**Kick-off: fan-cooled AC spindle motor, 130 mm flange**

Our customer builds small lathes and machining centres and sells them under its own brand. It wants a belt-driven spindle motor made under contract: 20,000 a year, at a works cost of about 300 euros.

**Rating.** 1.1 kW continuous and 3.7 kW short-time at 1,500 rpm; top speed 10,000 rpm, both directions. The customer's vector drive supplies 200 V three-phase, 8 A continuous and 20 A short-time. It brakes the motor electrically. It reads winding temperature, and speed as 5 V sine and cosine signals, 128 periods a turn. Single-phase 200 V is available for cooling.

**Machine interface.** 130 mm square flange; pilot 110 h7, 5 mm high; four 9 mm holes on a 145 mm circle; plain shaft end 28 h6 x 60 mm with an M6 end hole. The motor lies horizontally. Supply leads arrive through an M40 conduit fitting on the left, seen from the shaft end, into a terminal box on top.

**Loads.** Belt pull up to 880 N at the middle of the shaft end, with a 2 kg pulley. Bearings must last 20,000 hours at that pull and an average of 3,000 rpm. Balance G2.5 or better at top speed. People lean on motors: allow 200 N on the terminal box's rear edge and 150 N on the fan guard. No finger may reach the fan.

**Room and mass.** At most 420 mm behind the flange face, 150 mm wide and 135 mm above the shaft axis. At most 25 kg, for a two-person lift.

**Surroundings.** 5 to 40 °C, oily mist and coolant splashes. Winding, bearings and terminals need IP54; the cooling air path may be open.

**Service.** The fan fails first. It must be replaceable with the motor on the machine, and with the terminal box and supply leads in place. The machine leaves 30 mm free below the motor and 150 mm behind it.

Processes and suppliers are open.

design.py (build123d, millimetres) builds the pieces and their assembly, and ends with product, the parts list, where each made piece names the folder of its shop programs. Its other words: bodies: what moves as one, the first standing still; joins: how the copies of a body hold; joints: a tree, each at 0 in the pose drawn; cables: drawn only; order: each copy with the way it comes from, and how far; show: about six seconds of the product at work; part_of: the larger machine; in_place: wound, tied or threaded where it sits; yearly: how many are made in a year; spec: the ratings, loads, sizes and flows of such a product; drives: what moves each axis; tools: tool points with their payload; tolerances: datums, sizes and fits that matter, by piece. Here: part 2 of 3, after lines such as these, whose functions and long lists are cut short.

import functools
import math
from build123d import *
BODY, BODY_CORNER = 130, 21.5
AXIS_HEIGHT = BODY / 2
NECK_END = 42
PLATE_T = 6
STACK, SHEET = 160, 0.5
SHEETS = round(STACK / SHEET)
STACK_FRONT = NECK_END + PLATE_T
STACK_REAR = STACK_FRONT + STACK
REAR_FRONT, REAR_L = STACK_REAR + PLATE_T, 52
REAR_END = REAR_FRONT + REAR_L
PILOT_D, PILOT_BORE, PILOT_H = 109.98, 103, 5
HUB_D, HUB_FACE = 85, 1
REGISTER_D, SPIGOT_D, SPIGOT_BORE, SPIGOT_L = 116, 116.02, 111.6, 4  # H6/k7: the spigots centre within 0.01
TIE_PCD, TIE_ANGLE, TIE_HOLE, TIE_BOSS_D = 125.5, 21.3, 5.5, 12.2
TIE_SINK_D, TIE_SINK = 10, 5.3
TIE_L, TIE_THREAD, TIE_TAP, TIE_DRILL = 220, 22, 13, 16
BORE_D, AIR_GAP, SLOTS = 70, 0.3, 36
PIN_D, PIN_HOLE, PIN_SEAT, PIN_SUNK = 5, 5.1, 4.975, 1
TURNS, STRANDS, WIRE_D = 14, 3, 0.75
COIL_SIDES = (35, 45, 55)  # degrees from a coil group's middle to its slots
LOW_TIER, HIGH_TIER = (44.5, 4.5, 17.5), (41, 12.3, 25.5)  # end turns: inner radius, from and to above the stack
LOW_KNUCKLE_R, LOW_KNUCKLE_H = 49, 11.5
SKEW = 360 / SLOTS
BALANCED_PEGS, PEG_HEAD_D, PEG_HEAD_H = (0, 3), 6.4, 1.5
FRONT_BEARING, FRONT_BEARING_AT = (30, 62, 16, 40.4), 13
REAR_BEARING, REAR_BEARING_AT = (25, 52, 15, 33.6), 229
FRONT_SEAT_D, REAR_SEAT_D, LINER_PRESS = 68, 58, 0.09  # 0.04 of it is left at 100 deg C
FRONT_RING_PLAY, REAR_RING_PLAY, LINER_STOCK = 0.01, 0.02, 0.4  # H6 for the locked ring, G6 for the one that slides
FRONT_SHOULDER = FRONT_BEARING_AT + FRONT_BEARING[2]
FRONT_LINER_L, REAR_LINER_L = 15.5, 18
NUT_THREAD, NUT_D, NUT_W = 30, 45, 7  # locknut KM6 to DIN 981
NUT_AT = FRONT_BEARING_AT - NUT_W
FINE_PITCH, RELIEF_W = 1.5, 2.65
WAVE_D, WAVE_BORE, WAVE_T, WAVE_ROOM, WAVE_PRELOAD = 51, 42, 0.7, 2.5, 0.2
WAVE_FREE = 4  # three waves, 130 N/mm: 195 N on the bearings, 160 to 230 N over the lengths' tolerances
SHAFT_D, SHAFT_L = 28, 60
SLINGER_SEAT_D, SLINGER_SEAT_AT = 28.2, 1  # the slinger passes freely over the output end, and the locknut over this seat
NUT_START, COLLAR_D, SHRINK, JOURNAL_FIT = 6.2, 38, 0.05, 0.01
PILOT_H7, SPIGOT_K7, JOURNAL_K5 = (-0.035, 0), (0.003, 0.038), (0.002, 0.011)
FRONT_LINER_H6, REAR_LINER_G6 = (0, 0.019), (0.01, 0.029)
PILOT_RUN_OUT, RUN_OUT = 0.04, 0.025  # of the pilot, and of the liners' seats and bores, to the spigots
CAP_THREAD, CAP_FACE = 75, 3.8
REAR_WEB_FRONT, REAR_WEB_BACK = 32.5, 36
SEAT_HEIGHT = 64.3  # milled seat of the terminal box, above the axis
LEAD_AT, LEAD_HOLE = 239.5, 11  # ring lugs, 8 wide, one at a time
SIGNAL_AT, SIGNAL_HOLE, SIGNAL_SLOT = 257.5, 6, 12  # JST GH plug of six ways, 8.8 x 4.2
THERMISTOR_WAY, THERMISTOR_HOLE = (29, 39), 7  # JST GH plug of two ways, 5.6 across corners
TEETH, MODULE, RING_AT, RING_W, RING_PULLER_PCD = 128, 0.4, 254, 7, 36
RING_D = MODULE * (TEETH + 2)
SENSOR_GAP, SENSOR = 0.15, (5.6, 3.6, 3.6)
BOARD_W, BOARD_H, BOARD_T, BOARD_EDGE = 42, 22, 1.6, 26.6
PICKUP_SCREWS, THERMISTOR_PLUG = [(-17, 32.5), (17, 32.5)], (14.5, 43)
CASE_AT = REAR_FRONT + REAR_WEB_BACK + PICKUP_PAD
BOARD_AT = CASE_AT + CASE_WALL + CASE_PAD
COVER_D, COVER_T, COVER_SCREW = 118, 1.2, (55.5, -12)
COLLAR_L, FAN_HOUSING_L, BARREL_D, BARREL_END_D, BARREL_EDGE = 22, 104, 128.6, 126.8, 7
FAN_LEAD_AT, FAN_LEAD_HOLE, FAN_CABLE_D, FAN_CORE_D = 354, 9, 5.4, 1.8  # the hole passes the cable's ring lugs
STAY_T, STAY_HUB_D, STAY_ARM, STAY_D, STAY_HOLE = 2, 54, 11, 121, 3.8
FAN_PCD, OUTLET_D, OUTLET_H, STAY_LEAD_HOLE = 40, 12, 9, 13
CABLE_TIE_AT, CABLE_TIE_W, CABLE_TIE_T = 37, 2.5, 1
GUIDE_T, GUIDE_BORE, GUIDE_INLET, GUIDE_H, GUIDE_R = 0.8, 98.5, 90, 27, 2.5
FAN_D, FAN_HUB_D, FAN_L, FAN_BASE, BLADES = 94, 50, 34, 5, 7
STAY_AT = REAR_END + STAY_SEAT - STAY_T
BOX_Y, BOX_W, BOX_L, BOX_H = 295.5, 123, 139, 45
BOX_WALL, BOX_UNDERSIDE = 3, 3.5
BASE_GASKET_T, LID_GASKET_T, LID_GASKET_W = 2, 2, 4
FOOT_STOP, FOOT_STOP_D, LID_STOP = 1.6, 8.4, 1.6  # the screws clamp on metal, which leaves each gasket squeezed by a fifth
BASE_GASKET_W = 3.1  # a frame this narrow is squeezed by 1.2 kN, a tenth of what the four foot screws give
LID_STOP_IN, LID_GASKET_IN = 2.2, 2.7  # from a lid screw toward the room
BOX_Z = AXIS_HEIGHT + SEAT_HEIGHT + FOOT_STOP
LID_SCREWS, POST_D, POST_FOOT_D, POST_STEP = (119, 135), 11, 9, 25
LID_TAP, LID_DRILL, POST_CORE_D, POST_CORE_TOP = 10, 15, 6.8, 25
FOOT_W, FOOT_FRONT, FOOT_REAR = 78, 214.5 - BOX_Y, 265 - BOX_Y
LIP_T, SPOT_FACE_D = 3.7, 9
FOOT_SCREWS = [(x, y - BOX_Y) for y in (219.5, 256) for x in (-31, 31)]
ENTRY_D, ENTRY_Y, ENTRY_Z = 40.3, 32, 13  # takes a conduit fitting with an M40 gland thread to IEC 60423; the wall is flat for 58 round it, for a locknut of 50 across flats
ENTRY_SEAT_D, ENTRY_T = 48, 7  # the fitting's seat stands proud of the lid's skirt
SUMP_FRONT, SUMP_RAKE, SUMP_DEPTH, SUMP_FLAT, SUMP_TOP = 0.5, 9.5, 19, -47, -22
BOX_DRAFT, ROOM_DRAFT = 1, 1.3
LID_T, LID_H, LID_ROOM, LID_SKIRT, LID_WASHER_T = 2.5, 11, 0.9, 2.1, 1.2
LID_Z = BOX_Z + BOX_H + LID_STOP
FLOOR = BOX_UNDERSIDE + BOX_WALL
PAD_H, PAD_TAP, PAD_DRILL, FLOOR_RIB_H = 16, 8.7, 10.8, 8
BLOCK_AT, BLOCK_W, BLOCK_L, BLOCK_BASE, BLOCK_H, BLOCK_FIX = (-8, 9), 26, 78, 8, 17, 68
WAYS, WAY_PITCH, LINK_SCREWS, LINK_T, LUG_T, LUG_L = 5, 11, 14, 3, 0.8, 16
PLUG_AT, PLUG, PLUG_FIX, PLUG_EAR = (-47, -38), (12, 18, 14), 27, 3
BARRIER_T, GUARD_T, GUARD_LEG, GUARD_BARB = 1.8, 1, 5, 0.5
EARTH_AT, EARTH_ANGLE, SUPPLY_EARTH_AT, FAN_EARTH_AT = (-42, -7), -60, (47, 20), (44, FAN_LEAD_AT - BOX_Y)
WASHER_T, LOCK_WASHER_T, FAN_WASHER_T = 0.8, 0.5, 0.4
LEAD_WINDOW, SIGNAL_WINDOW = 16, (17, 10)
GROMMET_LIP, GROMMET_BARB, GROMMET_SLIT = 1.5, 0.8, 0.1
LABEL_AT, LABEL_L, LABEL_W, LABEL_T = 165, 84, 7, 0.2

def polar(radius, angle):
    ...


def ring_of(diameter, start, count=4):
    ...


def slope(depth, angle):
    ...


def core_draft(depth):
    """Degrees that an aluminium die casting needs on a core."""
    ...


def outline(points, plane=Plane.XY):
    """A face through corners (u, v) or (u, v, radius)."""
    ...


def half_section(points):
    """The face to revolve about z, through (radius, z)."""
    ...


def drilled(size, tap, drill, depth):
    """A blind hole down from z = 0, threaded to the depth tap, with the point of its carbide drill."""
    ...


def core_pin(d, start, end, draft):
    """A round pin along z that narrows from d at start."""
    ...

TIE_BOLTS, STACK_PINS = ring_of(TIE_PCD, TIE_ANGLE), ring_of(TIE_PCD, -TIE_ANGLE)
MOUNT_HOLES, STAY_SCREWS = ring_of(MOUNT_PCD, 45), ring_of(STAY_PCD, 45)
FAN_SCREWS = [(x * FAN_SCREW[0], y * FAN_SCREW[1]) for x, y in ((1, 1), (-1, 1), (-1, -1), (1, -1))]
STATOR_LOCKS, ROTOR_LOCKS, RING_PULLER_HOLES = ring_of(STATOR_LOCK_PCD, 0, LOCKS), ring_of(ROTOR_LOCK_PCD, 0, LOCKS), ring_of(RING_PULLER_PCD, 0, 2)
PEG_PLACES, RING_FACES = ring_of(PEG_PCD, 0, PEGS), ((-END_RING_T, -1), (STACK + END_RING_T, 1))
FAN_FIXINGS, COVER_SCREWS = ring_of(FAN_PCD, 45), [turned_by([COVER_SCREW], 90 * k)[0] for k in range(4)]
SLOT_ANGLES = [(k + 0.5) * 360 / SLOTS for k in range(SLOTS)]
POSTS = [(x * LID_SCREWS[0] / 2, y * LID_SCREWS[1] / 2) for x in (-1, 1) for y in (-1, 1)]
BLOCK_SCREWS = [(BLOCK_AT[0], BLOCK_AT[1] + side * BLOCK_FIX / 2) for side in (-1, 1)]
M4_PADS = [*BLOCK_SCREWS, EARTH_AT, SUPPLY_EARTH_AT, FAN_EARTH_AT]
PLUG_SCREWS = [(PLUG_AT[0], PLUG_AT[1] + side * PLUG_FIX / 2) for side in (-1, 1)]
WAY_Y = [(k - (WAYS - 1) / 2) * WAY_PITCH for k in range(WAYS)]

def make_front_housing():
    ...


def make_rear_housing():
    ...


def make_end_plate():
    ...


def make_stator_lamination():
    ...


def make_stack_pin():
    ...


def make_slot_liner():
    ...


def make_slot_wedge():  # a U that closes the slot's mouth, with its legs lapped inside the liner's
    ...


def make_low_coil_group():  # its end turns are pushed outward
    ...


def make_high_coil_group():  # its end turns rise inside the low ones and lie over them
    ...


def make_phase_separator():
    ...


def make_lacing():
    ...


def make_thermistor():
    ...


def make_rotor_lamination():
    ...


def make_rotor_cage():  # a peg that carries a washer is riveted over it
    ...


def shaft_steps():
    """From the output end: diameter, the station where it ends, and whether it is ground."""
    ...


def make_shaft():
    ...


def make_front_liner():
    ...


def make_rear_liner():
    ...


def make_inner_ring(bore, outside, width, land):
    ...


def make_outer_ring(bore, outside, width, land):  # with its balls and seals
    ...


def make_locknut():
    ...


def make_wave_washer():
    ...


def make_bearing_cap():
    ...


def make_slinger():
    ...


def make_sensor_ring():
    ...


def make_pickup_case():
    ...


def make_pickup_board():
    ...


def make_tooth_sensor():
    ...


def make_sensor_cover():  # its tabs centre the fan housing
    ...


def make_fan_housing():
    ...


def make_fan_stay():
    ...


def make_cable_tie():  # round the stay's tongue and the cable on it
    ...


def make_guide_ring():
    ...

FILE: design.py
def make_fan_motor():
    with BuildPart() as part:
        revolve(half_section([(0, 0), (FAN_HUB_D / 2, 0), (FAN_HUB_D / 2, FAN_BASE), (22.5, FAN_BASE), (22.5, FAN_L - 6), (8, FAN_L - 6), (8, FAN_L - 3), (2, FAN_L - 3), (2, 8), (0, 8)]), Axis.Z)
        add(core_pin(OUTLET_D, 0, -OUTLET_H, 0))  # the cable's moulded outlet reaches through the stay
        with Locations(*FAN_FIXINGS):
            Hole(1.5, 7)
    return part.part


def make_fan_impeller():
    hub, start = FAN_HUB_D / 2, FAN_BASE + 1
    with BuildPart() as part:
        loft([outline([(-w / 2, -0.7), (w / 2, -0.7), (w / 2, 0.7), (-w / 2, 0.7)], Plane((r, 0, start + 8.5), x_dir=(0, *polar(1, pitch)), z_dir=(1, 0, 0)))
              for r, w, pitch in ((hub - 3, 20, 48), (FAN_D / 2 - 2, 30, 28))])
        with PolarLocations(0, BLADES):
            add(part.part)
        revolve(half_section([(0, start), (hub, start), (hub, FAN_L, 4), (0, FAN_L)]), Axis.Z)
        revolve(half_section([(1.97, start), (23.2, start), (23.2, FAN_L - 2.9), (1.97, FAN_L - 2.9)]), Axis.Z, mode=Mode.SUBTRACT)
        Cylinder(2.5, 8.5, align=(Align.CENTER, Align.CENTER, Align.MIN), mode=Mode.SUBTRACT)
        Cylinder(FAN_D / 2, 2 * FAN_L + 2, mode=Mode.INTERSECT)
    return part.part


# ================================================================ terminal box
def within_posts(distance):
    """A square on its corner, whose sides pass inside the lid's screws at this distance."""
    return outline(ring_of(sum(LID_SCREWS) - 2 * math.sqrt(2) * distance, 0))


def room_plan(inset):
    """The box's mouth, with its corners cut off by the posts."""
    x, y, cut = BOX_W / 2 - inset, BOX_L / 2 - inset, 4.8
    return [(sx * a, sy * b, 2) for sx, sy in ((1, 1), (-1, 1), (-1, -1), (1, -1)) for a, b in [(x, y - cut), (x - cut, y)][::sx * sy]]


def box_body(inset):
    """The box's outside (inset 0) or its room: a drafted tub, deeper on the left behind the fan housing's collar, where the cable comes in."""
    under, deep, front = BOX_UNDERSIDE + inset, inset - SUMP_DEPTH, SUMP_FRONT + 0.7 * inset
    plan = room_plan(inset) if inset else [(x * BOX_W / 2, y * BOX_L / 2) for x, y in ((1, 1), (-1, 1), (-1, -1), (1, -1))]
    with BuildPart() as part:
        extrude(outline(plan, Plane.XY.offset(BOX_H)), deep - BOX_H, taper=ROOM_DRAFT if inset else BOX_DRAFT)
        extrude(outline([(front, under, 1.5), (front + SUMP_RAKE, deep - 1), (-BOX_L, deep - 1), (-BOX_L, under)], Plane.YZ), BOX_W, both=True, mode=Mode.SUBTRACT)
        extrude(outline([(SUMP_TOP - inset / 3, under), (SUMP_FLAT - inset / 3, deep), (SUMP_FLAT, deep - 1), (BOX_W, deep - 1), (BOX_W, under)], Plane.XZ), BOX_L, both=True, mode=Mode.SUBTRACT)
    return part.part


ENTRY_X = BOX_WALL - BOX_W / 2 + slope(BOX_H - ENTRY_Z, ROOM_DRAFT)


def entry_seat():
    """Its face is parallel to the inside of the wall, so that fitting and locknut both lie flat."""
    with BuildPart() as seat:
        with Locations((ENTRY_X, ENTRY_Y, ENTRY_Z)):
            add(core_pin(ENTRY_SEAT_D + 2 * slope(1, 5), 1 - BOX_WALL, -ENTRY_T, 5), rotation=(0, 90 - ROOM_DRAFT, 0))
    return seat.part


def entry_plug():
    """The cone that forms the cable opening, from outside the left wall."""
    reach, draft = 12, core_draft(ENTRY_T)
    with BuildPart() as plug:
        with Locations((ENTRY_X, ENTRY_Y, ENTRY_Z)):
            add(core_pin(ENTRY_D + 2 * slope(reach, draft), -reach, 2, draft), rotation=(0, 90, 0))
    return plug.part


def box_well():
    """The hollow in the floor over the foot."""
    front, rear = -BOX_L / 2 + BOX_WALL + 1.2, FOOT_REAR - 2.8
    with BuildPart() as well:
        extrude(outline([(x * (FOOT_W / 2 - 2.6), y, 2) for x, y in ((-1, front), (1, front), (1, rear), (-1, rear))], Plane.XY.offset(FLOOR)), BOX_UNDERSIDE - FLOOR, taper=6)
    return well.part


def lip_top(y):
    return LIP_T + slope(y - FOOT_FRONT, 2.8)


def box_foot():
    """It stands out in front as a lip, for two of its screws."""
    top, inside = LIP_T + 1, -BOX_L / 2 + 2
    with BuildPart() as foot:
        extrude(outline([(x * FOOT_W / 2, y, 4) for x, y in ((-1, FOOT_FRONT), (1, FOOT_FRONT), (1, FOOT_REAR), (-1, FOOT_REAR))], Plane.XY.offset(top)), -top, taper=3)
        extrude(outline([(FOOT_FRONT - 1, lip_top(FOOT_FRONT - 1)), (inside, lip_top(inside)), (inside, top + 1), (FOOT_FRONT - 1, top + 1)], Plane.YZ), FOOT_W, both=True, mode=Mode.SUBTRACT)
    return foot.part


@functools.cache
def box_casting():
    """Without the cable opening, which a slide forms."""
    with BuildPart() as part:
        add(box_body(0))
        with Locations(*POSTS):
            add(core_pin(POST_D, BOX_H, POST_STEP, 1.1))
            add(core_pin(POST_FOOT_D, POST_STEP, BOX_UNDERSIDE, 1.1))
        add(box_foot())
        add(entry_seat())
        add(box_body(BOX_WALL), mode=Mode.SUBTRACT)
        # the well over the foot, and pads for block, plug and earth
        add(box_well(), mode=Mode.SUBTRACT)
        with BuildSketch(Plane.XY.offset(FLOOR)):  # a rib carries the overhanging box from its side walls to the foot
            with Locations((0, BLOCK_SCREWS[0][1])):
                Rectangle(BOX_W - 4, BOX_WALL)
        extrude(amount=FLOOR_RIB_H, taper=3.5)
        with Locations(*M4_PADS):
            add(core_pin(9, FLOOR, PAD_H, 3.2))
        with Locations(*PLUG_SCREWS):
            add(core_pin(7.2, FLOOR, PAD_H, 3.2))
        with BuildSketch():
            with Locations((0, LEAD_AT - BOX_Y)):
                Circle(LEAD_WINDOW / 2)
            with Locations((0, SIGNAL_AT - BOX_Y)):
                SlotOverall(*SIGNAL_WINDOW)
        extrude(amount=FLOOR, taper=5, mode=Mode.SUBTRACT)
        with Locations(*FOOT_SCREWS):
            add(core_pin(FOOT_STOP_D, 0, -FOOT_STOP, 5))
            add(core_pin(5.4, -FOOT_STOP, FLOOR - 1, 4.5), mode=Mode.SUBTRACT)
        with Locations((0, FAN_LEAD_AT - BOX_Y)):
            add(core_pin(FAN_LEAD_HOLE + 0.5, BOX_UNDERSIDE, FLOOR, 5), mode=Mode.SUBTRACT)
        # cored leads for the tapped holes
        with Locations(*POSTS):
            add(core_pin(3.9, BOX_H, BOX_H - LID_DRILL + 1, 2.5), mode=Mode.SUBTRACT)
            add(core_pin(POST_CORE_D, -SUMP_DEPTH, POST_CORE_TOP, 2.1), mode=Mode.SUBTRACT)
        with Locations(*M4_PADS):
            add(core_pin(3.1, PAD_H, PAD_H - PAD_TAP, 3.3), mode=Mode.SUBTRACT)
    return part.part


def make_terminal_box():
    with BuildPart() as part:
        add(box_casting())
        add(entry_plug(), mode=Mode.SUBTRACT)
        with Locations(*[(*p, BOX_UNDERSIDE) for p in FOOT_SCREWS[:2]]):
            Cylinder(SPOT_FACE_D / 2, 2, align=(Align.CENTER, Align.CENTER, Align.MIN), mode=Mode.SUBTRACT)
        with Locations(*[(*p, BOX_H) for p in POSTS]):
            add(drilled(5, LID_TAP, 4.2, LID_DRILL), mode=Mode.SUBTRACT)
        with Locations(*[(*p, PAD_H) for p in M4_PADS]):
            add(drilled(4, PAD_TAP, 3.3, PAD_DRILL), mode=Mode.SUBTRACT)
        with Locations(*[(*p, PAD_H) for p in PLUG_SCREWS]):
            add(drilled(3, PAD_TAP, 2.5, PAD_DRILL), mode=Mode.SUBTRACT)
    return part.part


def lid_body(grow, top):
    """The lid's outside or its room, drafted from the edge of its skirt up to top."""
    edge, draft = LID_T - LID_H, 3.3
    with BuildPart() as part:
        with BuildSketch(Plane.XY.offset(edge)):
            Rectangle(BOX_W + 2 * grow, BOX_L + 2 * grow)
        extrude(amount=top - edge, taper=draft)
        with Locations(*POSTS):
            add(core_pin(POST_D + 2 * grow, edge, top, draft))
    return part.part


def make_box_lid():
    with BuildPart() as part:
        add(lid_body(LID_ROOM + LID_SKIRT, LID_T))
        fillet(part.edges().group_by(Axis.Z)[-1], 1)
        add(lid_body(LID_ROOM, 0), mode=Mode.SUBTRACT)
        # stops that stand on the box's posts
        with BuildSketch():
            with Locations(*POSTS):
                Circle(POST_D / 2 + LID_ROOM + LID_SKIRT / 2)
            add(within_posts(LID_STOP_IN), mode=Mode.SUBTRACT)
        extrude(amount=-LID_STOP)
        with Locations(*POSTS):
            add(core_pin(6, LID_T, 0, 6), mode=Mode.SUBTRACT)
            add(core_pin(5.8, -LID_STOP, 0, 5), mode=Mode.SUBTRACT)
    return part.part


def make_lid_gasket():  # it runs inside the screws
    with BuildPart() as part:
        with BuildSketch():
            Rectangle(BOX_W, BOX_L)
            add(within_posts(LID_GASKET_IN), mode=Mode.INTERSECT)
            add(outline(room_plan(LID_GASKET_W)), mode=Mode.SUBTRACT)
        extrude(amount=LID_GASKET_T)
    return part.part


def base_gasket_plan(inset):
    """It runs behind the foot's front stops, and round its rear stops and both windows."""
    half, front, rear = FOOT_W / 2 - 0.5 - inset, FOOT_SCREWS[0][1] + FOOT_STOP_D / 2 + 1 + inset, FOOT_REAR - inset
    return [(x * half, y, BASE_GASKET_W + 1 - inset) for x, y in ((-1, front), (1, front), (1, rear), (-1, rear))]


def make_base_gasket():
    with BuildPart() as part:
        with BuildSketch():
            add(outline(base_gasket_plan(0)))
            add(outline(base_gasket_plan(BASE_GASKET_W)), mode=Mode.SUBTRACT)
        extrude(amount=BASE_GASKET_T)
    return part.part


def make_grommet(hole, wall, bore, longer=0):  # slit on one side
    with BuildPart() as part:
        for z, height, width in ((0, GROMMET_LIP, hole + 2 * GROMMET_LIP), (-wall, wall, hole), (-wall - GROMMET_LIP, GROMMET_LIP, hole + 2 * GROMMET_BARB)):
            with BuildSketch(Plane.XY.offset(z)):
                if longer:
                    SlotOverall(width + longer, width)
                else:
                    Circle(width / 2)
            extrude(amount=height)
        fillet([edge for k in (0, -1) for edge in part.edges().group_by(Axis.Z)[k]], 0.8)
        Hole(bore / 2)
        Box(GROMMET_SLIT, hole, 4 * wall, align=(Align.CENTER, Align.MIN, Align.CENTER), mode=Mode.SUBTRACT)
    return part.part


def make_thermistor_grommet():  # slit, and pushed in from behind until its barb catches
    neck, wall, barb = THERMISTOR_HOLE / 2, REAR_WEB_BACK - REAR_WEB_FRONT, 0.4
    with BuildPart() as part:
        revolve(half_section([(1, GROMMET_LIP), (neck + GROMMET_LIP, GROMMET_LIP, 0.8), (neck + GROMMET_LIP, 0), (neck, 0), (neck, -wall), (neck + barb, -wall),
                              (neck - barb, -wall - 2), (1, -wall - 2)]), Axis.Z)
        Box(GROMMET_SLIT, THERMISTOR_HOLE, 4 * wall, align=(Align.CENTER, Align.MIN, Align.CENTER), mode=Mode.SUBTRACT)
    return part.part


def make_terminal_block():
    with BuildPart() as part:
        Box(BLOCK_W, BLOCK_L, BLOCK_BASE, align=(Align.CENTER, Align.CENTER, Align.MIN))
        with GridLocations(0, WAY_PITCH, 1, WAYS + 1):
            Box(BLOCK_W, BARRIER_T, BLOCK_H, align=(Align.CENTER, Align.CENTER, Align.MIN))
        with Locations((0, 0, BLOCK_H - GUARD_LEG + 0.7)), GridLocations(0, WAYS * WAY_PITCH + BARRIER_T, 1, 2):
            Box(BLOCK_W, 2 * GUARD_BARB + 0.2, 1.7, mode=Mode.SUBTRACT)
        with GridLocations(0, BLOCK_FIX, 1, 2):
            Hole(2.25)
        with Locations((0, 0, BLOCK_BASE)), GridLocations(0, WAY_PITCH, 1, WAYS):
            Box(BLOCK_W, WAY_PITCH, LINK_T - 1, align=(Align.CENTER, Align.CENTER, Align.MIN))
            add(make_terminal_link(), mode=Mode.SUBTRACT)
            Box(BLOCK_W - 3, WAY_PITCH - 3, LINK_T, align=(Align.CENTER, Align.CENTER, Align.MIN), mode=Mode.SUBTRACT)
        with Locations((0, 0, BLOCK_BASE)), GridLocations(LINK_SCREWS, WAY_PITCH, 2, WAYS):
            Hole(2.3, 5)
    return part.part


def make_terminal_guard():  # it clips over the end barriers, and its fins carry the barriers on past the lugs
    end, lead_in, fin = (WAYS * WAY_PITCH + BARRIER_T) / 2, 1.5, 13
    with BuildPart() as part:
        Box(BLOCK_W + 2 * fin + 1, 2 * (end + GUARD_T), GUARD_T, align=(Align.CENTER, Align.CENTER, Align.MIN))
        with GridLocations(BLOCK_W + fin + 1, WAY_PITCH, 2, WAYS + 1):
            Box(fin, GUARD_T, 10, align=(Align.CENTER, Align.CENTER, Align.MAX))
        leg = [(end, 0), (end, lead_in - GUARD_LEG), (end - GUARD_BARB, lead_in - GUARD_LEG), (end, -GUARD_LEG), (end + GUARD_T, -GUARD_LEG), (end + GUARD_T, 0)]
        for side in (1, -1):
            extrude(outline([(side * y, z) for y, z in leg], Plane.YZ), BLOCK_W / 2 - 4, both=True)
    return part.part


def make_terminal_link():
    with BuildPart() as part:
        Box(BLOCK_W - 2, WAY_PITCH - 2, LINK_T, align=(Align.CENTER, Align.CENTER, Align.MIN))
        with GridLocations(LINK_SCREWS, 0, 2, 1):
            Hole(2)
    return part.part


def make_ring_lug():
    with BuildPart() as part:
        with BuildSketch():
            Circle(4)
            Rectangle(LUG_L - 5, 4, align=(Align.MIN, Align.CENTER))
            Circle(2.15, mode=Mode.SUBTRACT)
        extrude(amount=LUG_T)
        with Locations((LUG_L - 4, 0, 2.4)):
            Cylinder(2.3, 8, rotation=(0, 90, 0))
    return part.part


def make_signal_socket():  # keyed, twelve ways
    width, length, height = PLUG
    with BuildPart() as part:
        Box(*PLUG, align=(Align.CENTER, Align.CENTER, Align.MIN))
        with BuildSketch():
            RectangleRounded(8, PLUG_FIX + 8, 3)
        extrude(amount=PLUG_EAR)
        with BuildSketch(Plane.XY.offset(height)):
            Rectangle(width - 3, length - 3)
            with Locations((width / 2 - 1.5, 0)):
                Rectangle(2, 3, mode=Mode.SUBTRACT)
            with GridLocations(4, 2.2, 2, 6):
                Rectangle(0.7, 0.7, mode=Mode.SUBTRACT)
        extrude(amount=-6, mode=Mode.SUBTRACT)
        with GridLocations(0, PLUG_FIX, 1, 2):
            Hole(1.7)
    return part.part


def make_warning_label():
    with BuildPart() as part:
        with BuildSketch():
            RectangleRounded(LABEL_L, LABEL_W, 1)
        extrude(amount=LABEL_T)
    return part.part


# ================================================================ standard screws
def make_tie_bolt():  # its head is that of ISO 4762 M5
    d, head, key, length = 5, 8.5, 4, TIE_L
    with BuildPart() as part:
        revolve(half_section([(0, -length), (0.38 * d, -length), (d / 2, 0.12 * d - length), (d / 2, 0), (head / 2, 0), (head / 2, 0.9 * d), (head / 2 - 0.08 * d, d), (0, d)]), Axis.Z)
        with BuildSketch(Plane.XY.offset(d)):
            RegularPolygon(key / 2, 6, major_radius=False)
        extrude(amount=-0.55 * d, mode=Mode.SUBTRACT)
    return part.part


def make_hex_screw(length):  # ISO 4017 M4, for a spanner from the side
    with BuildPart() as part:
        with BuildSketch():
            RegularPolygon(3.5, 6, major_radius=False)
        extrude(amount=2.8)
        revolve(half_section([(0, 0), (3.5, 0), (4.1, 0.45), (4.1, 2.35), (3.5, 2.8), (0, 2.8)]), Axis.Z, mode=Mode.INTERSECT)
        revolve(half_section([(0, -length), (1.55, -length), (2, 0.48 - length), (2, 0), (0, 0)]), Axis.Z)
    return part.part


def make_pan_screw(d, length, pointed=False):  # ISO 7045, or ISO 7049 if pointed
    head, height = {3: (5.6, 2.4), 3.5: (6.6, 2.9), 4: (8, 3.1), 5: (9.5, 3.7)}[d]
    tip = [(0.1 * d, -length), (d / 2, 0.8 * d - length)] if pointed else [(0.38 * d, -length), (d / 2, 0.12 * d - length)]
    with BuildPart() as part:
        revolve(half_section([(0, -length), *tip, (d / 2, 0), (head / 2, 0), (head / 2, height, 0.55 * height), (0, height)]), Axis.Z)
        with BuildSketch(Plane.XY.offset(height)):
            Rectangle(d, 0.2 * d)
            Rectangle(0.2 * d, d)
        extrude(amount=-0.6 * height, mode=Mode.SUBTRACT)
    return part.part


def make_washer():  # ISO 7089 M4
    with BuildPart() as part:
        with BuildSketch():
            Circle(4.5)
            Circle(2.15, mode=Mode.SUBTRACT)
        extrude(amount=WASHER_T)
    return part.part


def make_lock_washer(d, thickness):  # DIN 6798 A, pressed flat
    with BuildPart() as part:
        with BuildSketch():
            Circle(d)
            Circle({3: 3.2, 4: 4.3}[d] / 2, mode=Mode.SUBTRACT)
            with PolarLocations(d, 11):
                Rectangle(d / 2, 0.4, rotation=20, mode=Mode.SUBTRACT)
        extrude(amount=thickness)
    return part.part


def make_lid_washer():  # DIN 127 B M5, pressed flat
    with BuildPart() as part:
        with BuildSketch():
            Circle(4.6)
            Circle(2.55, mode=Mode.SUBTRACT)
            Rectangle(5, 0.5, align=(Align.MIN, Align.CENTER), mode=Mode.SUBTRACT)
        extrude(amount=LID_WASHER_T)
    return part.part


# ================================================================ assembly
MOTOR = Plane((0, 0, AXIS_HEIGHT), x_dir=(-1, 0, 0), z_dir=(0, 1, 0)).location
FORWARD = Rot(0, 180, 0)
BLOCK_Z = PAD_H + BLOCK_BASE
TERMINALS = [(BLOCK_AT[0] + side * LINK_SCREWS / 2, BLOCK_AT[1] + y, BLOCK_Z + LINK_T + (LUG_T if side > 0 else 0)) for side in (1, -1) for y in WAY_Y]
END_TURNS = [Pos(0, 0, STACK_FRONT) * Rot(180, 0, 0), Pos(0, 0, STACK_REAR)]
LEAD_WALL, SIGNAL_WALL, BOND_AT = 3.7, 4.5, FOOT_SCREWS[2]
BARREL_TOP = AXIS_HEIGHT + (BARREL_D + (BARREL_END_D - BARREL_D) * (FAN_LEAD_AT - REAR_END - COLLAR_L) / (FAN_HOUSING_L - COLLAR_L)) / 2


def on_axis(z, x=0, y=0):
    return MOTOR * Pos(x, y, z)


def in_box(x=0, y=0, z=0):
    return Pos(x, BOX_Y + y, BOX_Z + z)


if __name__ == "__main__":
    stator_lamination, rotor_lamination, end_plate, stack_pin = make_stator_lamination(), make_rotor_lamination(), make_end_plate(), make_stack_pin()
    slot_liner, slot_wedge, low_coils, high_coils = make_slot_liner(), make_slot_wedge(), make_low_coil_group(), make_high_coil_group()
    separator, lacing, link, lug, washer = make_phase_separator(), make_lacing(), make_terminal_link(), make_ring_lug(), make_washer()
    tie_bolt, fan_housing_screw, stay_screw = make_tie_bolt(), make_hex_screw(30), make_pan_screw(3.5, 13, True)
    m3x8, m3x10, m4x6, m4x8, m4x12, m4x14, m5x14 = (make_pan_screw(*size) for size in ((3, 8), (3, 10), (4, 6), (4, 8), (4, 12), (4, 14), (5, 14)))
    fan_grommet, lid_washer = make_grommet(FAN_LEAD_HOLE, BOX_WALL, FAN_CABLE_D), make_lid_washer()
    lock_washer, fan_lock_washer = make_lock_washer(4, LOCK_WASHER_T), make_lock_washer(3, FAN_WASHER_T)
    chamfer_face = Plane(Vector(-BODY / 2 + BODY_CORNER, LABEL_AT, BODY) + Vector(-1, 0, -1).normalized() * (LABEL_W / 2 + 0.3), x_dir=(0, 1, 0), z_dir=(-1, 0, 1))
    assembly = Compound(children=[
        on_axis(0) * make_front_housing(),  # Front housing-1
        on_axis(REAR_FRONT) * make_rear_housing(),  # Rear housing-1
        *[on_axis(z) * end_plate for z in (NECK_END, STACK_REAR)],  # End plate
        *[on_axis(STACK_FRONT + k * SHEET) * stator_lamination for k in range(SHEETS)],  # Stator lamination
        *[on_axis(NECK_END + PIN_SUNK, *at) * stack_pin for at in STACK_PINS],  # Stack pin
        *[on_axis(STACK_FRONT) * Rot(0, 0, a) * slot_liner for a in SLOT_ANGLES],  # Slot liner
        *[on_axis(STACK_FRONT) * Rot(0, 0, a) * slot_wedge for a in SLOT_ANGLES],  # Slot wedge
        *[on_axis(STACK_FRONT) * Rot(0, 0, a) * low_coils for a in (0, 120, 240)],  # Low coil group
        *[on_axis(STACK_FRONT) * Rot(0, 0, a) * high_coils for a in (180, 300, 60)],  # High coil group
        *[MOTOR * end * separator for end in END_TURNS],  # Phase separator
        *[MOTOR * Rot(0, 0, a) * end * lacing for end in END_TURNS for a in range(30, 360, 60)],  # Lacing
        on_axis(STACK_REAR + HIGH_TIER[2]) * Pos(*THERMISTOR_WAY) * Rot(0, 0, 53) * make_thermistor(),  # Thermistor-1
        *[on_axis(TIE_SINK, *at) * FORWARD * tie_bolt for at in TIE_BOLTS],  # Tie bolt
        on_axis(0) * make_shaft(),  # Shaft-1
        *[on_axis(STACK_FRONT + k * SHEET) * Rot(0, 0, SKEW * (k + 0.5) / SHEETS) * rotor_lamination for k in range(SHEETS)],  # Rotor lamination
        on_axis(STACK_FRONT) * make_rotor_cage(),  # Rotor cage-1
        *[on_axis(STACK_FRONT + top + min(way, 0) * WASHER_T, *PEG_PLACES[peg]) * washer for peg, (top, way) in zip(BALANCED_PEGS, RING_FACES)],  # Balance washer
        on_axis(FRONT_SHOULDER - FRONT_LINER_L) * make_front_liner(),  # Front liner-1
        on_axis(FRONT_BEARING_AT) * make_inner_ring(*FRONT_BEARING),  # Front bearing inner ring-1
        on_axis(FRONT_BEARING_AT) * make_outer_ring(*FRONT_BEARING),  # Front bearing outer ring-1
        on_axis(NUT_AT) * make_locknut(),  # Locknut-1
        on_axis(CAP_FACE) * make_bearing_cap(),  # Bearing cap-1
        on_axis(0) * make_slinger(),  # Slinger-1
        on_axis(REAR_FRONT + REAR_WEB_FRONT - REAR_LINER_L) * make_rear_liner(),  # Rear liner-1
        on_axis(REAR_BEARING_AT) * make_inner_ring(*REAR_BEARING),  # Rear bearing inner ring-1
        on_axis(REAR_BEARING_AT) * make_outer_ring(*REAR_BEARING),  # Rear bearing outer ring-1
        on_axis(REAR_BEARING_AT + REAR_BEARING[2] - WAVE_PRELOAD) * make_wave_washer(),  # Wave washer-1
        on_axis(REAR_FRONT + REAR_WEB_BACK, *THERMISTOR_WAY) * make_thermistor_grommet(),  # Thermistor grommet-1
        on_axis(RING_AT) * make_sensor_ring(),  # Sensor ring-1
        on_axis(CASE_AT) * make_pickup_case(),  # Pickup case-1
        on_axis(BOARD_AT) * make_pickup_board(),  # Pickup board-1
        on_axis(BOARD_AT + BOARD_T, 0, RING_D / 2 + SENSOR_GAP) * make_tooth_sensor(),  # Tooth sensor-1
        *[on_axis(BOARD_AT + BOARD_T, *at) * m3x8 for at in PICKUP_SCREWS],  # Pickup screw
        on_axis(REAR_END) * make_sensor_cover(),  # Sensor cover-1
        *[on_axis(REAR_END + COVER_T, *at) * m4x8 for at in COVER_SCREWS],  # Cover screw
        on_axis(REAR_END) * make_fan_housing(),  # Fan housing-1
        *[on_axis(REAR_END + COLLAR_L, *at) * washer for at in FAN_SCREWS],  # Washer
        *[on_axis(REAR_END + COLLAR_L + WASHER_T, *at) * fan_housing_screw for at in FAN_SCREWS],  # Fan housing screw
        on_axis(STAY_AT) * make_fan_stay(),  # Fan stay-1
        on_axis(STAY_AT) * FORWARD * make_guide_ring(),  # Guide ring-1
        *[on_axis(STAY_AT - GUIDE_T, *at) * FORWARD * stay_screw for at in STAY_SCREWS],  # Stay screw
        on_axis(STAY_AT) * FORWARD * make_fan_motor(),  # Fan motor-1
        on_axis(STAY_AT) * FORWARD * make_fan_impeller(),  # Fan impeller-1
        *[on_axis(STAY_AT + STAY_T, *at) * fan_lock_washer for at in FAN_FIXINGS],  # Fan lock washer
        *[on_axis(STAY_AT + STAY_T + FAN_WASHER_T, *at) * m3x8 for at in FAN_FIXINGS],  # Fan screw
        on_axis(STAY_AT, 0, CABLE_TIE_AT) * make_cable_tie(),  # Cable tie-1
        in_box(z=-FOOT_STOP) * make_base_gasket(),  # Base gasket-1
        Pos(0, LEAD_AT, AXIS_HEIGHT + SEAT_HEIGHT) * make_grommet(LEAD_HOLE, LEAD_WALL, 7.6),  # Lead grommet-1
        Pos(0, SIGNAL_AT, AXIS_HEIGHT + SEAT_HEIGHT) * make_grommet(SIGNAL_HOLE, SIGNAL_WALL, 4.1, SIGNAL_SLOT - SIGNAL_HOLE),  # Signal grommet-1
        in_box() * make_terminal_box(),  # Terminal box-1
        *[in_box(*at, BOX_UNDERSIDE + (LUG_T + LOCK_WASHER_T if at == BOND_AT else 0)) * m4x12 for at in FOOT_SCREWS],  # Foot screw
        in_box(0, FAN_LEAD_AT - BOX_Y, FLOOR) * fan_grommet,  # Fan grommet-1
        Pos(0, FAN_LEAD_AT, BARREL_TOP) * fan_grommet,  # Fan grommet-2
        in_box(*BLOCK_AT, PAD_H) * make_terminal_block(),  # Terminal block-1
        *[in_box(BLOCK_AT[0], BLOCK_AT[1] + y, BLOCK_Z) * link for y in WAY_Y],  # Terminal link
        *[in_box(*at, BLOCK_Z) * m4x14 for at in BLOCK_SCREWS],  # Block screw
        *[in_box(x, y, z - LUG_T) * lug for x, y, z in TERMINALS[:WAYS]],  # Ring lug
        *[in_box(*at) * m4x6 for at in TERMINALS],  # Terminal screw
        in_box(*BLOCK_AT, PAD_H + BLOCK_H) * make_terminal_guard(),  # Terminal guard-1
        in_box(*EARTH_AT, PAD_H) * Rot(0, 0, EARTH_ANGLE) * lug,  # Ring lug-6
        in_box(*BOND_AT, BOX_UNDERSIDE) * Rot(0, 0, -90) * lug,  # Ring lug-7
        *[in_box(*at, z + LUG_T) * lock_washer for at, z in ((EARTH_AT, PAD_H), (BOND_AT, BOX_UNDERSIDE))],  # Lock washer
        in_box(*EARTH_AT, PAD_H + LUG_T + LOCK_WASHER_T) * m4x8,  # Earth screw-1
        in_box(*SUPPLY_EARTH_AT, PAD_H) * lock_washer,  # Lock washer-3
        in_box(*SUPPLY_EARTH_AT, PAD_H + LOCK_WASHER_T) * m4x8,  # Earth screw-2
        in_box(*FAN_EARTH_AT, PAD_H) * Rot(0, 0, 180) * lug,  # Ring lug-8
        in_box(*FAN_EARTH_AT, PAD_H + LUG_T) * lock_washer,  # Lock washer-4
        in_box(*FAN_EARTH_AT, PAD_H + LUG_T + LOCK_WASHER_T) * m4x8,  # Earth screw-3
        in_box(*PLUG_AT, PAD_H) * make_signal_socket(),  # Signal socket-1
        *[in_box(*at, PAD_H + PLUG_EAR) * m3x10 for at in PLUG_SCREWS],  # Socket screw
        in_box(z=BOX_H) * make_lid_gasket(),  # Lid gasket-1
        Pos(0, BOX_Y, LID_Z) * make_box_lid(),  # Box lid-1
        *[Pos(x, BOX_Y + y, LID_Z + LID_T) * lid_washer for x, y in POSTS],  # Lid washer
        *[Pos(x, BOX_Y + y, LID_Z + LID_T + LID_WASHER_T) * m5x14 for x, y in POSTS],  # Lid screw
        chamfer_face.location * make_warning_label(),  # Warning label-1
    ])


# ================================================================ product
def copies(name, count, start=1):
    return [f"{name}-{k}" for k in range(start, start + count)]


def made(name, material, finish, **more):
    return name, {"folder": name.lower().replace(" ", "_"), "material": material, "finish": finish, **more}


def bought(name, what, finish=None, **more):
    return name, {"bought": what, **({"finish": finish} if finish else {}), **more}


def thread(male, d, pitch, start, end):
    return {"male": male, "d": d, "pitch": pitch, "from": list(start), "to": list(end)}


def limits(drawn, band):
    """A band on the nominal size, as under and over the size that is drawn."""
    return [round(round(drawn) + limit - drawn, 3) for limit in band]


def fit(d, z, size, **more):
    return {"at": [0, 0, z], "d": d, "size": size, **more}

def housing_fits(face, spigot, seat, seat_at, *more):
    """A housing seats on its joint face and is centred by its spigot."""
    return {"datums": [[*polar(TIE_PCD / 2 + TIE_BOSS_D / 2 - 1.5, TIE_ANGLE), face], [*polar(SPIGOT_D / 2, 45), spigot]],
            "features": [fit(SPIGOT_D, spigot, limits(SPIGOT_D, SPIGOT_K7)), fit(seat, seat_at, "JS6", position=RUN_OUT), *more]}


def liner_fits(bore, band, seat, length):
    outside = seat + LINER_PRESS
    return {"datums": [[outside / 2, 0, length / 2]], "features": [fit(outside, length / 2, "js6"), fit(bore, length / 2, limits(bore, band), position=RUN_OUT)]}


def journal_fit(bearing, at):
    d = bearing[0] + JOURNAL_FIT
    return fit(d, at + bearing[2] / 2, limits(d, JOURNAL_K5))


def put(what, way, travel):
    return {"put": [what] if isinstance(what, str) else what, "from": way, "travel": travel}


def point(x, y, z):
    """From the axis's frame to the product's."""
    return [-x, z, AXIS_HEIGHT + y]


def cable(d, finish, *stops):
    return {"d": d, "finish": finish, "through": [["frame", list(at), list(way)] for at, way in stops]}


def inside(x, y, z, way):
    """A cable's stop, in the axis's frame."""
    return point(x, y, z), (-way[0], way[2], way[1])


def round_axis(radius, angle, z, along=1, back=0):
    """A cable's stop on a circle round the axis, heading along the circle and toward the fan."""
    return inside(*polar(radius, angle), z, (*polar(along, angle + 90), back))


def to_lug(way, x, side):
    """The last stops of a lead, which runs along y at x and turns into its ring lug; side: -1 from the front, 1 from the back."""
    lug_x, y, z = TERMINALS[way][0] + LUG_L, BOX_Y + TERMINALS[way][1], BOX_Z + BLOCK_Z + LINK_T + 2.4
    return [((x, y + side * (x - lug_x), z), (0, -side, 0)), ((lug_x, y, z), (-1, 0, 0))]


def phase_lead(way, colour, x, y, *run):
    """From a coil group, up through the grommet, to the terminal block."""
    rise = [((x, LEAD_AT + y, AXIS_HEIGHT + 55), UP), ((x, LEAD_AT + y, BOX_Z + 14), UP), ((x + 14, LEAD_AT + y + 7 - 2 * way, BOX_Z + 29), (1, 0.7, 0))]
    return cable(3, colour, *run, *rise, *to_lug(way, 27 + 4 * way, -1))


def series_link(angle):
    """From a high coil group to the low one of its phase, inside the end turns."""
    run = COIL_TOP - 5
    return cable(2, "#e8d9a0 plastic", round_axis(HIGH_TIER[0], angle + 40, run), *[round_axis(LINK_R, angle + a, run) for a in (65, 95, 121)],
                 round_axis(LINK_R, angle + 135, KNUCKLE_TOP, 0, -1))


def star_link(angle):
    """From one low coil group to the next: the star point."""
    return cable(2, "#e8d9a0 plastic", round_axis(LINK_R, angle + 48, KNUCKLE_TOP, 0, 1), *[round_axis(LINK_R - 2.4, angle + a, KNUCKLE_TOP + 7) for a in (61, 90, 120, 149)],
                 round_axis(LINK_R, angle + 162, KNUCKLE_TOP, 0, -1))


def fan_cable():
    """Three cores in an oil-proof sheath: from the fan's outlet along the stay's tongue, and through two grommets into the box."""
    on_stay = [(point(0, y, STAY_AT + STAY_T + FAN_CABLE_D / 2), UP) for y in (OUTLET_D / 2, CABLE_TIE_AT + 2)]
    return cable(FAN_CABLE_D, "black rubber", *on_stay, *[((0, FAN_LEAD_AT, z), UP) for z in (BARREL_TOP - 5, SHEATH_END)])


def fan_core(way, colour, y):
    rise = [((-0.7, FAN_LEAD_AT + y, z), UP) for z in (SHEATH_END, BOX_Z + 18)]
    return cable(FAN_CORE_D, colour, *rise, ((11, FAN_LEAD_AT + y - 1, BOX_Z + 29.4), (1, -0.2, 0)), *to_lug(way, 43 - 4 * way, 1))


def fan_earth():
    """The third core, which the fan's maker has bonded to the motor's body."""
    return cable(FAN_CORE_D, "green and yellow plastic", ((1.2, FAN_LEAD_AT, SHEATH_END), UP), *[((x, FAN_LEAD_AT, BOX_Z + PAD_H + 2.4), (1, 0, 0)) for x in (9, FAN_EARTH_AT[0] - LUG_L)])


def earth_bond():
    """From the earth screw over the sensor cable to a foot screw, so that the gasket doesn't stand between earth and frame."""
    (x, y), (u, v) = BOND_AT, polar(LUG_L, EARTH_ANGLE)
    stops = [((EARTH_AT[0] + u, EARTH_AT[1] + v, PAD_H + 2.4), (u, v, 0)), ((x, y, 29), (0, -1, 0)), ((x, y - LUG_L, 24), (0, -1, -0.6)),
             ((x, y - LUG_L - 8, 14), (0, 0, -1)), ((x, y - LUG_L, BOX_UNDERSIDE + 2.4), (0, 1, 0))]
    return cable(2.6, "green and yellow plastic", *[((a, BOX_Y + b, BOX_Z + c), way) for (a, b, c), way in stops])


FRONT, BACK, UP, DOWN = [0, -1, 0], [0, 1, 0], [0, 0, 1], [0, 0, -1]
COIL_TOP, KNUCKLE_TOP, LINK_R, SHEATH_END = STACK_REAR + HIGH_TIER[2], STACK_REAR + LOW_KNUCKLE_H - 0.5, 38.4, BOX_Z + 11
STATOR_SHEETS, ROTOR_SHEETS = copies("Stator lamination", SHEETS), copies("Rotor lamination", SHEETS)
COILS = copies("Low coil group", 3) + copies("High coil group", 3)
COIL_ANGLES = (0, 120, 240, 180, 300, 60)  # phases U, V, W, twice
COIL_WIRE = f"enamelled copper winding wire {WIRE_D} mm, grade 2, class 200, wound in place: three coils of {TURNS} turns, {STRANDS} wires in hand"
FAN_UNIT = "external-rotor AC fan motor with 94 mm impeller, 200 V 20 W, 2800 rpm, thermally protected, class I, with a sheathed three-core cable"
FRONT_BALLS, REAR_BALLS = "ball bearing 6206-2RZ C3, 30 x 62 x 16", "ball bearing 6205-2RZ C3, 25 x 52 x 15"  # C3 leaves play on a tight, warm journal
BLOCK_UNIT = "barrier terminal block, 5 ways, M4, 600 V 30 A"

product = {
    "name": "AC spindle motor, 130 flange, fan-cooled",
    "yearly": 20000,
    "part_of": "machine tool",
    "pieces": dict([
        made("Front housing", "aluminium A380", "aluminium", threads=[thread(False, CAP_THREAD, FINE_PITCH, (0, 0, HUB_FACE), (0, 0, FRONT_BEARING_AT - RELIEF_W))]),
        made("Rear housing", "aluminium A380", "black paint", threads=[thread(False, 5, 0.8, (*at, 0), (*at, TIE_TAP)) for at in TIE_BOLTS]),
        made("End plate", "aluminium A380", "black paint"),  # machined faces stay bare here and on the rear housing; the earth runs through them and the pins to the welded stack
        made("Stator lamination", "electrical steel M400-50A", "black paint"),  # the finished stack is painted, outside only
        made("Tie bolt", "bolt steel 23MnB4", "blackened steel", threads=[thread(True, 5, 0.8, (0, 0, -TIE_L), (0, 0, TIE_THREAD - TIE_L))]),
        made("Stack pin", "mild steel S235", "steel"),
        made("Shaft", "steel C45", "steel", threads=[thread(True, NUT_THREAD, FINE_PITCH, (0, 0, NUT_START), (0, 0, shaft_steps()[2][1]))]),
        made("Rotor lamination", "electrical steel M400-50A", "steel"),
        made("Rotor cage", "aluminium A356", "aluminium", set=True),
        made("Front liner", "steel C45", "steel"),
        made("Rear liner", "steel C45", "steel"),
        made("Bearing cap", "free-cutting steel 11SMnPb30", "blackened steel", threads=[thread(True, CAP_THREAD, FINE_PITCH, (0, 0, 0), (0, 0, FRONT_BEARING_AT - CAP_FACE - 1))]),
        made("Slinger", "free-cutting steel 11SMnPb30", "blackened steel"),
        made("Sensor ring", "steel C45", "steel", threads=[thread(False, 4, 0.7, (*at, 0), (*at, RING_W)) for at in RING_PULLER_HOLES]),
        made("Pickup case", "PBT-GF30", "black plastic"),
        made("Pickup board", "FR4", "green"),
        made("Sensor cover", "galvanised steel DX51D", "zinc steel"),
        made("Fan housing", "PA6-GF30 V0", "#c4202c plastic"),
        made("Fan stay", "galvanised steel DX51D", "zinc steel"),
        made("Guide ring", "steel DC01", "zinc steel"),
        made("Base gasket", "rubber NBR", "black rubber"),
        made("Terminal box", "aluminium A380", "aluminium"),
        made("Lid gasket", "rubber NBR", "black rubber"),
        made("Box lid", "aluminium A380", "aluminium"),
        bought("Slot liner", "creased aramid paper slot liner, 0.25 mm", "#eee6cf plastic", material="aramid paper", grams=1),
        bought("Slot wedge", "creased aramid paper slot closure, U section, 0.25 mm", "#d9c9a0 plastic", material="aramid paper", grams=0.4),
        bought("Low coil group", COIL_WIRE, "copper", material="copper", grams=265),
        bought("High coil group", COIL_WIRE, "copper", material="copper", grams=275),
        bought("Phase separator", "aramid insulating paper, 0.3 mm", "#eee6cf plastic", material="aramid paper", grams=2.5, flexible=True),
        bought("Lacing", "braided polyester lacing cord", "white fabric", material="fabric", grams=0.1),
        bought("Thermistor", "NTC winding thermistor 10 k, sleeved, with leads", "#e8e0c0 plastic", grams=1),
        bought("Front bearing inner ring", FRONT_BALLS, "steel", material="bearing steel 100Cr6", grams=60),
        bought("Front bearing outer ring", FRONT_BALLS, "steel", material="bearing steel 100Cr6", grams=140),
        bought("Rear bearing inner ring", REAR_BALLS, "steel", material="bearing steel 100Cr6", grams=40),  # both bearings are greased for life, with seals that don't rub
        bought("Rear bearing outer ring", REAR_BALLS, "steel", material="bearing steel 100Cr6", grams=90),
        bought("Locknut", "bearing locknut KM6, M30 x 1.5", "blackened steel", material="steel C45", grams=43, threads=[thread(False, NUT_THREAD, FINE_PITCH, (0, 0, 0), (0, 0, NUT_W))]),
        bought("Wave washer", f"wave spring washer for a 52 mm bearing, {WAVE_D} x {WAVE_BORE} x {WAVE_T}, {WAVE_FREE} free", "blackened steel", material="spring steel", grams=3.6, flexible=True),
        bought("Balance washer", "ISO7089 M4"),
        bought("Tooth sensor", "magnetoresistive tooth sensor with bias magnet, module 0.4, 5 V", "black plastic", grams=0.3),
        bought("Fan motor", FAN_UNIT, "blackened steel", grams=300, threads=[thread(False, 3, 0.5, (*at, 0), (*at, 7)) for at in FAN_FIXINGS]),
        bought("Fan impeller", FAN_UNIT, "black plastic", grams=90),
        bought("Lead grommet", "slit grommet for an 11 mm hole", "black rubber", material="rubber NBR", grams=1),
        bought("Signal grommet", "slit oval grommet for a 12 x 6 mm slot", "black rubber", material="rubber NBR", grams=0.8),
        bought("Fan grommet", "slit sealing grommet for a 5.4 mm cable, for a 9 mm hole", "black rubber", material="rubber NBR", grams=0.5),
        bought("Cable tie", "cable tie 2.5 x 100", "black plastic", material="PA6", grams=0.2),
        bought("Thermistor grommet", "slit push-in grommet of 2 mm bore for a 7 mm hole", "black rubber", material="rubber NBR", grams=0.3),
        bought("Terminal block", BLOCK_UNIT, "black plastic", material="PA6-GF30 V0", grams=30),
        bought("Terminal link", BLOCK_UNIT, "brass", material="brass C260", grams=5, threads=[thread(False, 4, 0.7, (x, 0, 0), (x, 0, LINK_T)) for x in (-LINK_SCREWS / 2, LINK_SCREWS / 2)]),
        bought("Terminal guard", "clip-on finger guard for a 5-way barrier terminal block", "clear", material="PC", grams=5.5),
        bought("Ring lug", "crimp ring terminal M4", "tin", material="copper", grams=1),
        bought("Signal socket", "keyed signal connector, 12 ways, flange mount", "#e6e2d6 plastic", grams=6),
        bought("Warning label", "self-adhesive warning label", "#f2cf16 plastic", material="PET", grams=0.2),
        bought("Fan housing screw", "ISO4017 M4x30", "blackened steel"),
        bought("Washer", "ISO7089 M4"),
        bought("Lock washer", "serrated lock washer DIN 6798 A, M4", "zinc steel", material="spring steel", grams=0.15),
        bought("Fan lock washer", "serrated lock washer DIN 6798 A, M3", "zinc steel", material="spring steel", grams=0.07),  # they bond stay and guide ring to the fan's earthed body
        bought("Lid washer", "spring washer DIN 127 B, M5, captive on its screw", "zinc steel", material="spring steel", grams=0.4),
        bought("Stay screw", "TAPPING 3.5x13"),
        *[bought(name, f"ISO7045 {size}") for name, size in (("Pickup screw", "M3x8"), ("Cover screw", "M4x8"), ("Fan screw", "M3x8"), ("Foot screw", "M4x12"), ("Block screw", "M4x14"),
                                                            ("Terminal screw", "M4x6"), ("Earth screw", "M4x8"), ("Socket screw", "M3x10"), ("Lid screw", "M5x14"))],
    ]),
    "tolerances": {
        "Front housing": housing_fits(NECK_END, NECK_END + SPIGOT_L / 2, FRONT_SEAT_D, FRONT_SHOULDER - FRONT_LINER_L / 2,
                                      fit(PILOT_D, -PILOT_H / 2, limits(PILOT_D, PILOT_H7), position=PILOT_RUN_OUT)),
        "Rear housing": housing_fits(0, -SPIGOT_L / 2, REAR_SEAT_D, REAR_WEB_FRONT - REAR_LINER_L / 2),
        "End plate": {"features": [fit(REGISTER_D, PLATE_T / 2, "H6")]},
        "Front liner": liner_fits(FRONT_BEARING[1] + FRONT_RING_PLAY, FRONT_LINER_H6, FRONT_SEAT_D, FRONT_LINER_L),
        "Rear liner": liner_fits(REAR_BEARING[1] + REAR_RING_PLAY, REAR_LINER_G6, REAR_SEAT_D, REAR_LINER_L),
        "Shaft": {"features": [fit(SHAFT_D, -SHAFT_L / 2, "h6"), fit(SLINGER_SEAT_D, (SLINGER_SEAT_AT + NUT_START) / 2, "js5"),
                               journal_fit(FRONT_BEARING, FRONT_BEARING_AT), journal_fit(REAR_BEARING, REAR_BEARING_AT)]},
    },
    "bodies": {
        "frame": ["Front housing-1"],
        "rotor": ["Shaft-1", "Rotor cage-1", *copies("Balance washer", 2), *ROTOR_SHEETS, "Front bearing inner ring-1", "Rear bearing inner ring-1", "Locknut-1", "Slinger-1", "Sensor ring-1"],
        "impeller": ["Fan impeller-1"],
    },
    "joins": [
        # a flush laser seam along each side of the pack joins every sheet to the next, under the paint, and the laser welds the pins to both end sheets
        *[[sheet, after, "weld"] for sheet, after in zip(STATOR_SHEETS, STATOR_SHEETS[1:])],
        *[[pin, sheet, "weld"] for pin in copies("Stack pin", 4) for sheet in (STATOR_SHEETS[0], STATOR_SHEETS[-1])],
        *[[pin, plate, "press"] for pin in copies("Stack pin", 4) for plate in copies("End plate", 2)],
        ["Front housing-1", "End plate-1", "press"], ["Rear housing-1", "End plate-2", "press"],
        # varnish bonds liners, wedges, coils and separators to all that they touch, and one partner is named for each
        *[[liner, STATOR_SHEETS[0], "glue"] for liner in copies("Slot liner", SLOTS)],
        *[[wedge, liner, "glue"] for wedge, liner in zip(copies("Slot wedge", SLOTS), copies("Slot liner", SLOTS))],
        *[[coil, f"Slot liner-{(a + COIL_SIDES[0]) % 360 * SLOTS // 360 + 1}", "glue"] for coil, a in zip(COILS, COIL_ANGLES)],
        *[[sheet, COILS[0], "glue"] for sheet in copies("Phase separator", 2)],
        *[[cord, COILS[3 + (k % 6 // 2 + 2) % 3], "tie"] for k, cord in enumerate(copies("Lacing", 12))],
        ["Thermistor-1", "High coil group-3", "glue"],
        *[[sheet, "Shaft-1", "press"] for sheet in ROTOR_SHEETS],  # shrunk on
        *[["Rotor cage-1", sheet, "overmould"] for sheet in ROTOR_SHEETS],
        *[[ring, "Shaft-1", "press"] for ring in ("Front bearing inner ring-1", "Rear bearing inner ring-1", "Slinger-1", "Sensor ring-1")],
        *[["Rotor cage-1", washer, "stake"] for washer in copies("Balance washer", 2)],
        ["Locknut-1", "Shaft-1", "glue"], ["Bearing cap-1", "Front housing-1", "glue"],  # threadlocker
        # The screws into housings and fan take a sealing threadlocker too, and the spigots and sensor cover a liquid gasket; these are not listed
        ["Front liner-1", "Front housing-1", "press"], ["Rear liner-1", "Rear housing-1", "press"],
        ["Tooth sensor-1", "Pickup board-1", "solder"],
        *[[link, "Terminal block-1", "press"] for link in copies("Terminal link", WAYS)],
        ["Terminal guard-1", "Terminal block-1", "snap"], ["Fan grommet-1", "Terminal box-1", "snap"], ["Fan grommet-2", "Fan housing-1", "snap"],
        ["Cable tie-1", "Fan stay-1", "tie"],
        ["Base gasket-1", "Terminal box-1", "glue"], ["Lid gasket-1", "Box lid-1", "glue"],  # both have an adhesive back
        *[[f"{name} grommet-1", "Rear housing-1", "snap"] for name in ("Lead", "Signal", "Thermistor")],
        ["Warning label-1", STATOR_SHEETS[SHEETS * 2 // 3], "glue"],  # it sticks across the edges of 168 sheets
    ],
    "joints": [
        {"name": "spindle", "type": "hinge", "on": "frame", "moves": "rotor", "at": point(0, 0, FRONT_BEARING_AT + FRONT_BEARING[2] / 2), "axis": FRONT},
        {"name": "fan", "type": "hinge", "on": "frame", "moves": "impeller", "at": point(0, 0, STAY_AT - FAN_L / 2), "axis": FRONT},
    ],
    "drives": [
        {"joint": "spindle", "by": ["Low coil group-1", "Rotor cage-1"], "rated": 7, "peak": 23.5, "speed": 60000, "brake": False},  # 1.1 and 3.7 kW at 1,500 rpm; 10,000 rpm at most
        {"joint": "fan", "by": ["Fan motor-1", "Fan impeller-1"], "rated": 0.015, "peak": 0.02, "speed": 16800, "brake": False},
    ],
    "tools": [{"on": "Shaft-1", "at": point(0, 0, -SHAFT_L / 2), "payload_kg": 2}],  # a pulley or coupling
    # Power: the drive's inverter, 200 V three-phase, 8 A continuous and 20 A peak, comes to ways 1 to 3 of the terminal block; three 2.5 mm2 leads run to the winding, which is in star.
    # Fan: 200 V single-phase, 0.12 A, comes to ways 4 and 5; a sheathed cable of 3 x 0.5 mm2 runs from these and from an earth screw to the fan motor.
    # Earth comes to a screw of its own; a 2.5 mm2 lead bonds the box to the frame.
    # Sensors: 5 V, 20 mA, comes from the drive to the signal socket; a shielded six-core cable runs to the pickup board, which sends back sine, cosine and the thermistor's voltage.
    # There is no brake. Fuses, the stop button and its contactor are in the drive's cabinet. The installer's conduit fitting closes the box's opening and grips the supply's leads.
    "cables": [
        phase_lead(0, "red plastic", -1.6, 0.95, round_axis(47, 165, COIL_TOP, -1, 0.6), inside(-25, 34, LEAD_AT - 0.3, (1, 0.4, 0))),
        phase_lead(1, "white plastic", 1.6, 0.95, round_axis(47, 337, COIL_TOP, 1, 0.6), round_axis(47, 0, LEAD_AT - 0.3), round_axis(44, 35, LEAD_AT - 0.3), inside(16, 37, LEAD_AT, (-1, 0.3, 0))),
        phase_lead(2, "black plastic", 0, -1.85, inside(4, 43, COIL_TOP, (-0.4, 0.8, 0.8))),
        *[series_link(angle) for angle in COIL_ANGLES[3:]],
        *[star_link(angle) for angle in COIL_ANGLES[:2]],
        fan_cable(), fan_core(3, "brown plastic", 1.1), fan_core(4, "blue plastic", -1.1), fan_earth(), earth_bond(),
        cable(4, "grey plastic", (point(0, BOARD_EDGE + BOARD_H, SIGNAL_AT), UP), ((0, SIGNAL_AT, BOX_Z + 10), UP), ((-13, SIGNAL_AT, BOX_Z + 23), (-1, 0, 0)),
              ((PLUG_AT[0] + PLUG[0] / 2, SIGNAL_AT, BOX_Z + 23), (-1, 0, 0))),
        cable(1.6, "yellow plastic", inside(*THERMISTOR_WAY, COIL_TOP + 2.4, (0, 0, 1)), inside(*THERMISTOR_WAY, BOARD_AT + 3, (0, 0, 1)),
              inside(THERMISTOR_WAY[0] - 7, THERMISTOR_PLUG[1], BOARD_AT + 10, (-1, 0, 0)), inside(*THERMISTOR_PLUG, BOARD_AT + BOARD_T, (0, 0, -1))),  # both leads in one sleeve
    ],
    "order": [
        # both packs leave the die interlocked, the rotor's with its skew: the press stacks the sheets, and no hand does
        {"put": [STATOR_SHEETS[0]]}, *[put(sheet, BACK, 5) for sheet in STATOR_SHEETS[1:]],
        put(copies("Stack pin", 4), BACK, STACK + 15),
        put("End plate-1", FRONT, 15), put("End plate-2", BACK, 15),  # the registers and end faces are then turned on the mandrel
        put(copies("Slot liner", SLOTS), BACK, STACK + 15),
        put(copies("Slot wedge", SLOTS), BACK, STACK + 15),  # the inserting machine draws each in with its coils
        *[{"put": [coil], "in_place": "wound"} for coil in COILS[:3]],
        {"put": copies("Phase separator", 2), "in_place": "wound"},  # wrapped round the low tier
        *[{"put": [coil], "in_place": "wound"} for coil in COILS[3:]],
        put("Thermistor-1", BACK, 10),
        {"put": copies("Lacing", 12), "in_place": "tied"},
        {"group": "core", "steps": [{"put": [ROTOR_SHEETS[0]]}, *[put(sheet, BACK, 5) for sheet in ROTOR_SHEETS[1:]], put("Rotor cage-1", BACK, STACK + 25)]},  # the cage is cast in place
        # each liner is fine-bored in its housing before bearing or wave washer go in
        {"group": "front end", "steps": [{"put": ["Front housing-1"]}, put("Front liner-1", FRONT, 40), put(["Front bearing inner ring-1", "Front bearing outer ring-1"], FRONT, 40)]},
        {"group": "rotor", "steps": [{"put": ["Shaft-1"]}, put("@core", BACK, 230),  # its rim is then ground between the shaft's centres, and it goes on the balancing machine
                                     put("Balance washer-1", FRONT, 10), put("Balance washer-2", BACK, 10), put(["Rear bearing inner ring-1", "Rear bearing outer ring-1"], BACK, 40),
                                     put("@front end", FRONT, 115), put("Locknut-1", FRONT, 80),  # a KM6 socket, 58 across, enters the open 75 bore
                                     put("Bearing cap-1", FRONT, 80), put("Slinger-1", FRONT, 70)]},
        put("@rotor", FRONT, 245),
        {"group": "rear end", "steps": [{"put": ["Rear housing-1"]}, put("Rear liner-1", FRONT, 40), put("Wave washer-1", FRONT, 40)]},
        put("@rear end", BACK, 60),  # the phase leads and the thermistor's plug are led through it first
        put(copies("Tie bolt", 4), FRONT, TIE_L + 10),
        put("Lead grommet-1", UP, 10), put("Thermistor grommet-1", BACK, 20),
        put("Sensor ring-1", BACK, 15),
        {"group": "pickup", "steps": [{"put": ["Pickup board-1"]}, put("Tooth sensor-1", BACK, 10)]},
        {"put": ["Pickup case-1"], "path": [[0, 0, 0.5], [0, 20, 0]]}, put("@pickup", BACK, 20), put(copies("Pickup screw", 2), BACK, 25),
        {"group": "box", "steps": [{"put": ["Terminal box-1"]}, put("Base gasket-1", DOWN, 10), put(["Terminal block-1", *copies("Terminal link", WAYS)], UP, 40), put(copies("Block screw", 2), UP, 45),
                                   put("Signal socket-1", UP, 40), put(copies("Socket screw", 2), UP, 45), put("Ring lug-6", UP, 40), put(["Lock washer-1", "Lock washer-3"], UP, 40), put(copies("Earth screw", 2), UP, 45)]},
        put("Signal grommet-1", UP, 10),  # once the sensor cable's plug has gone down from the box to the board
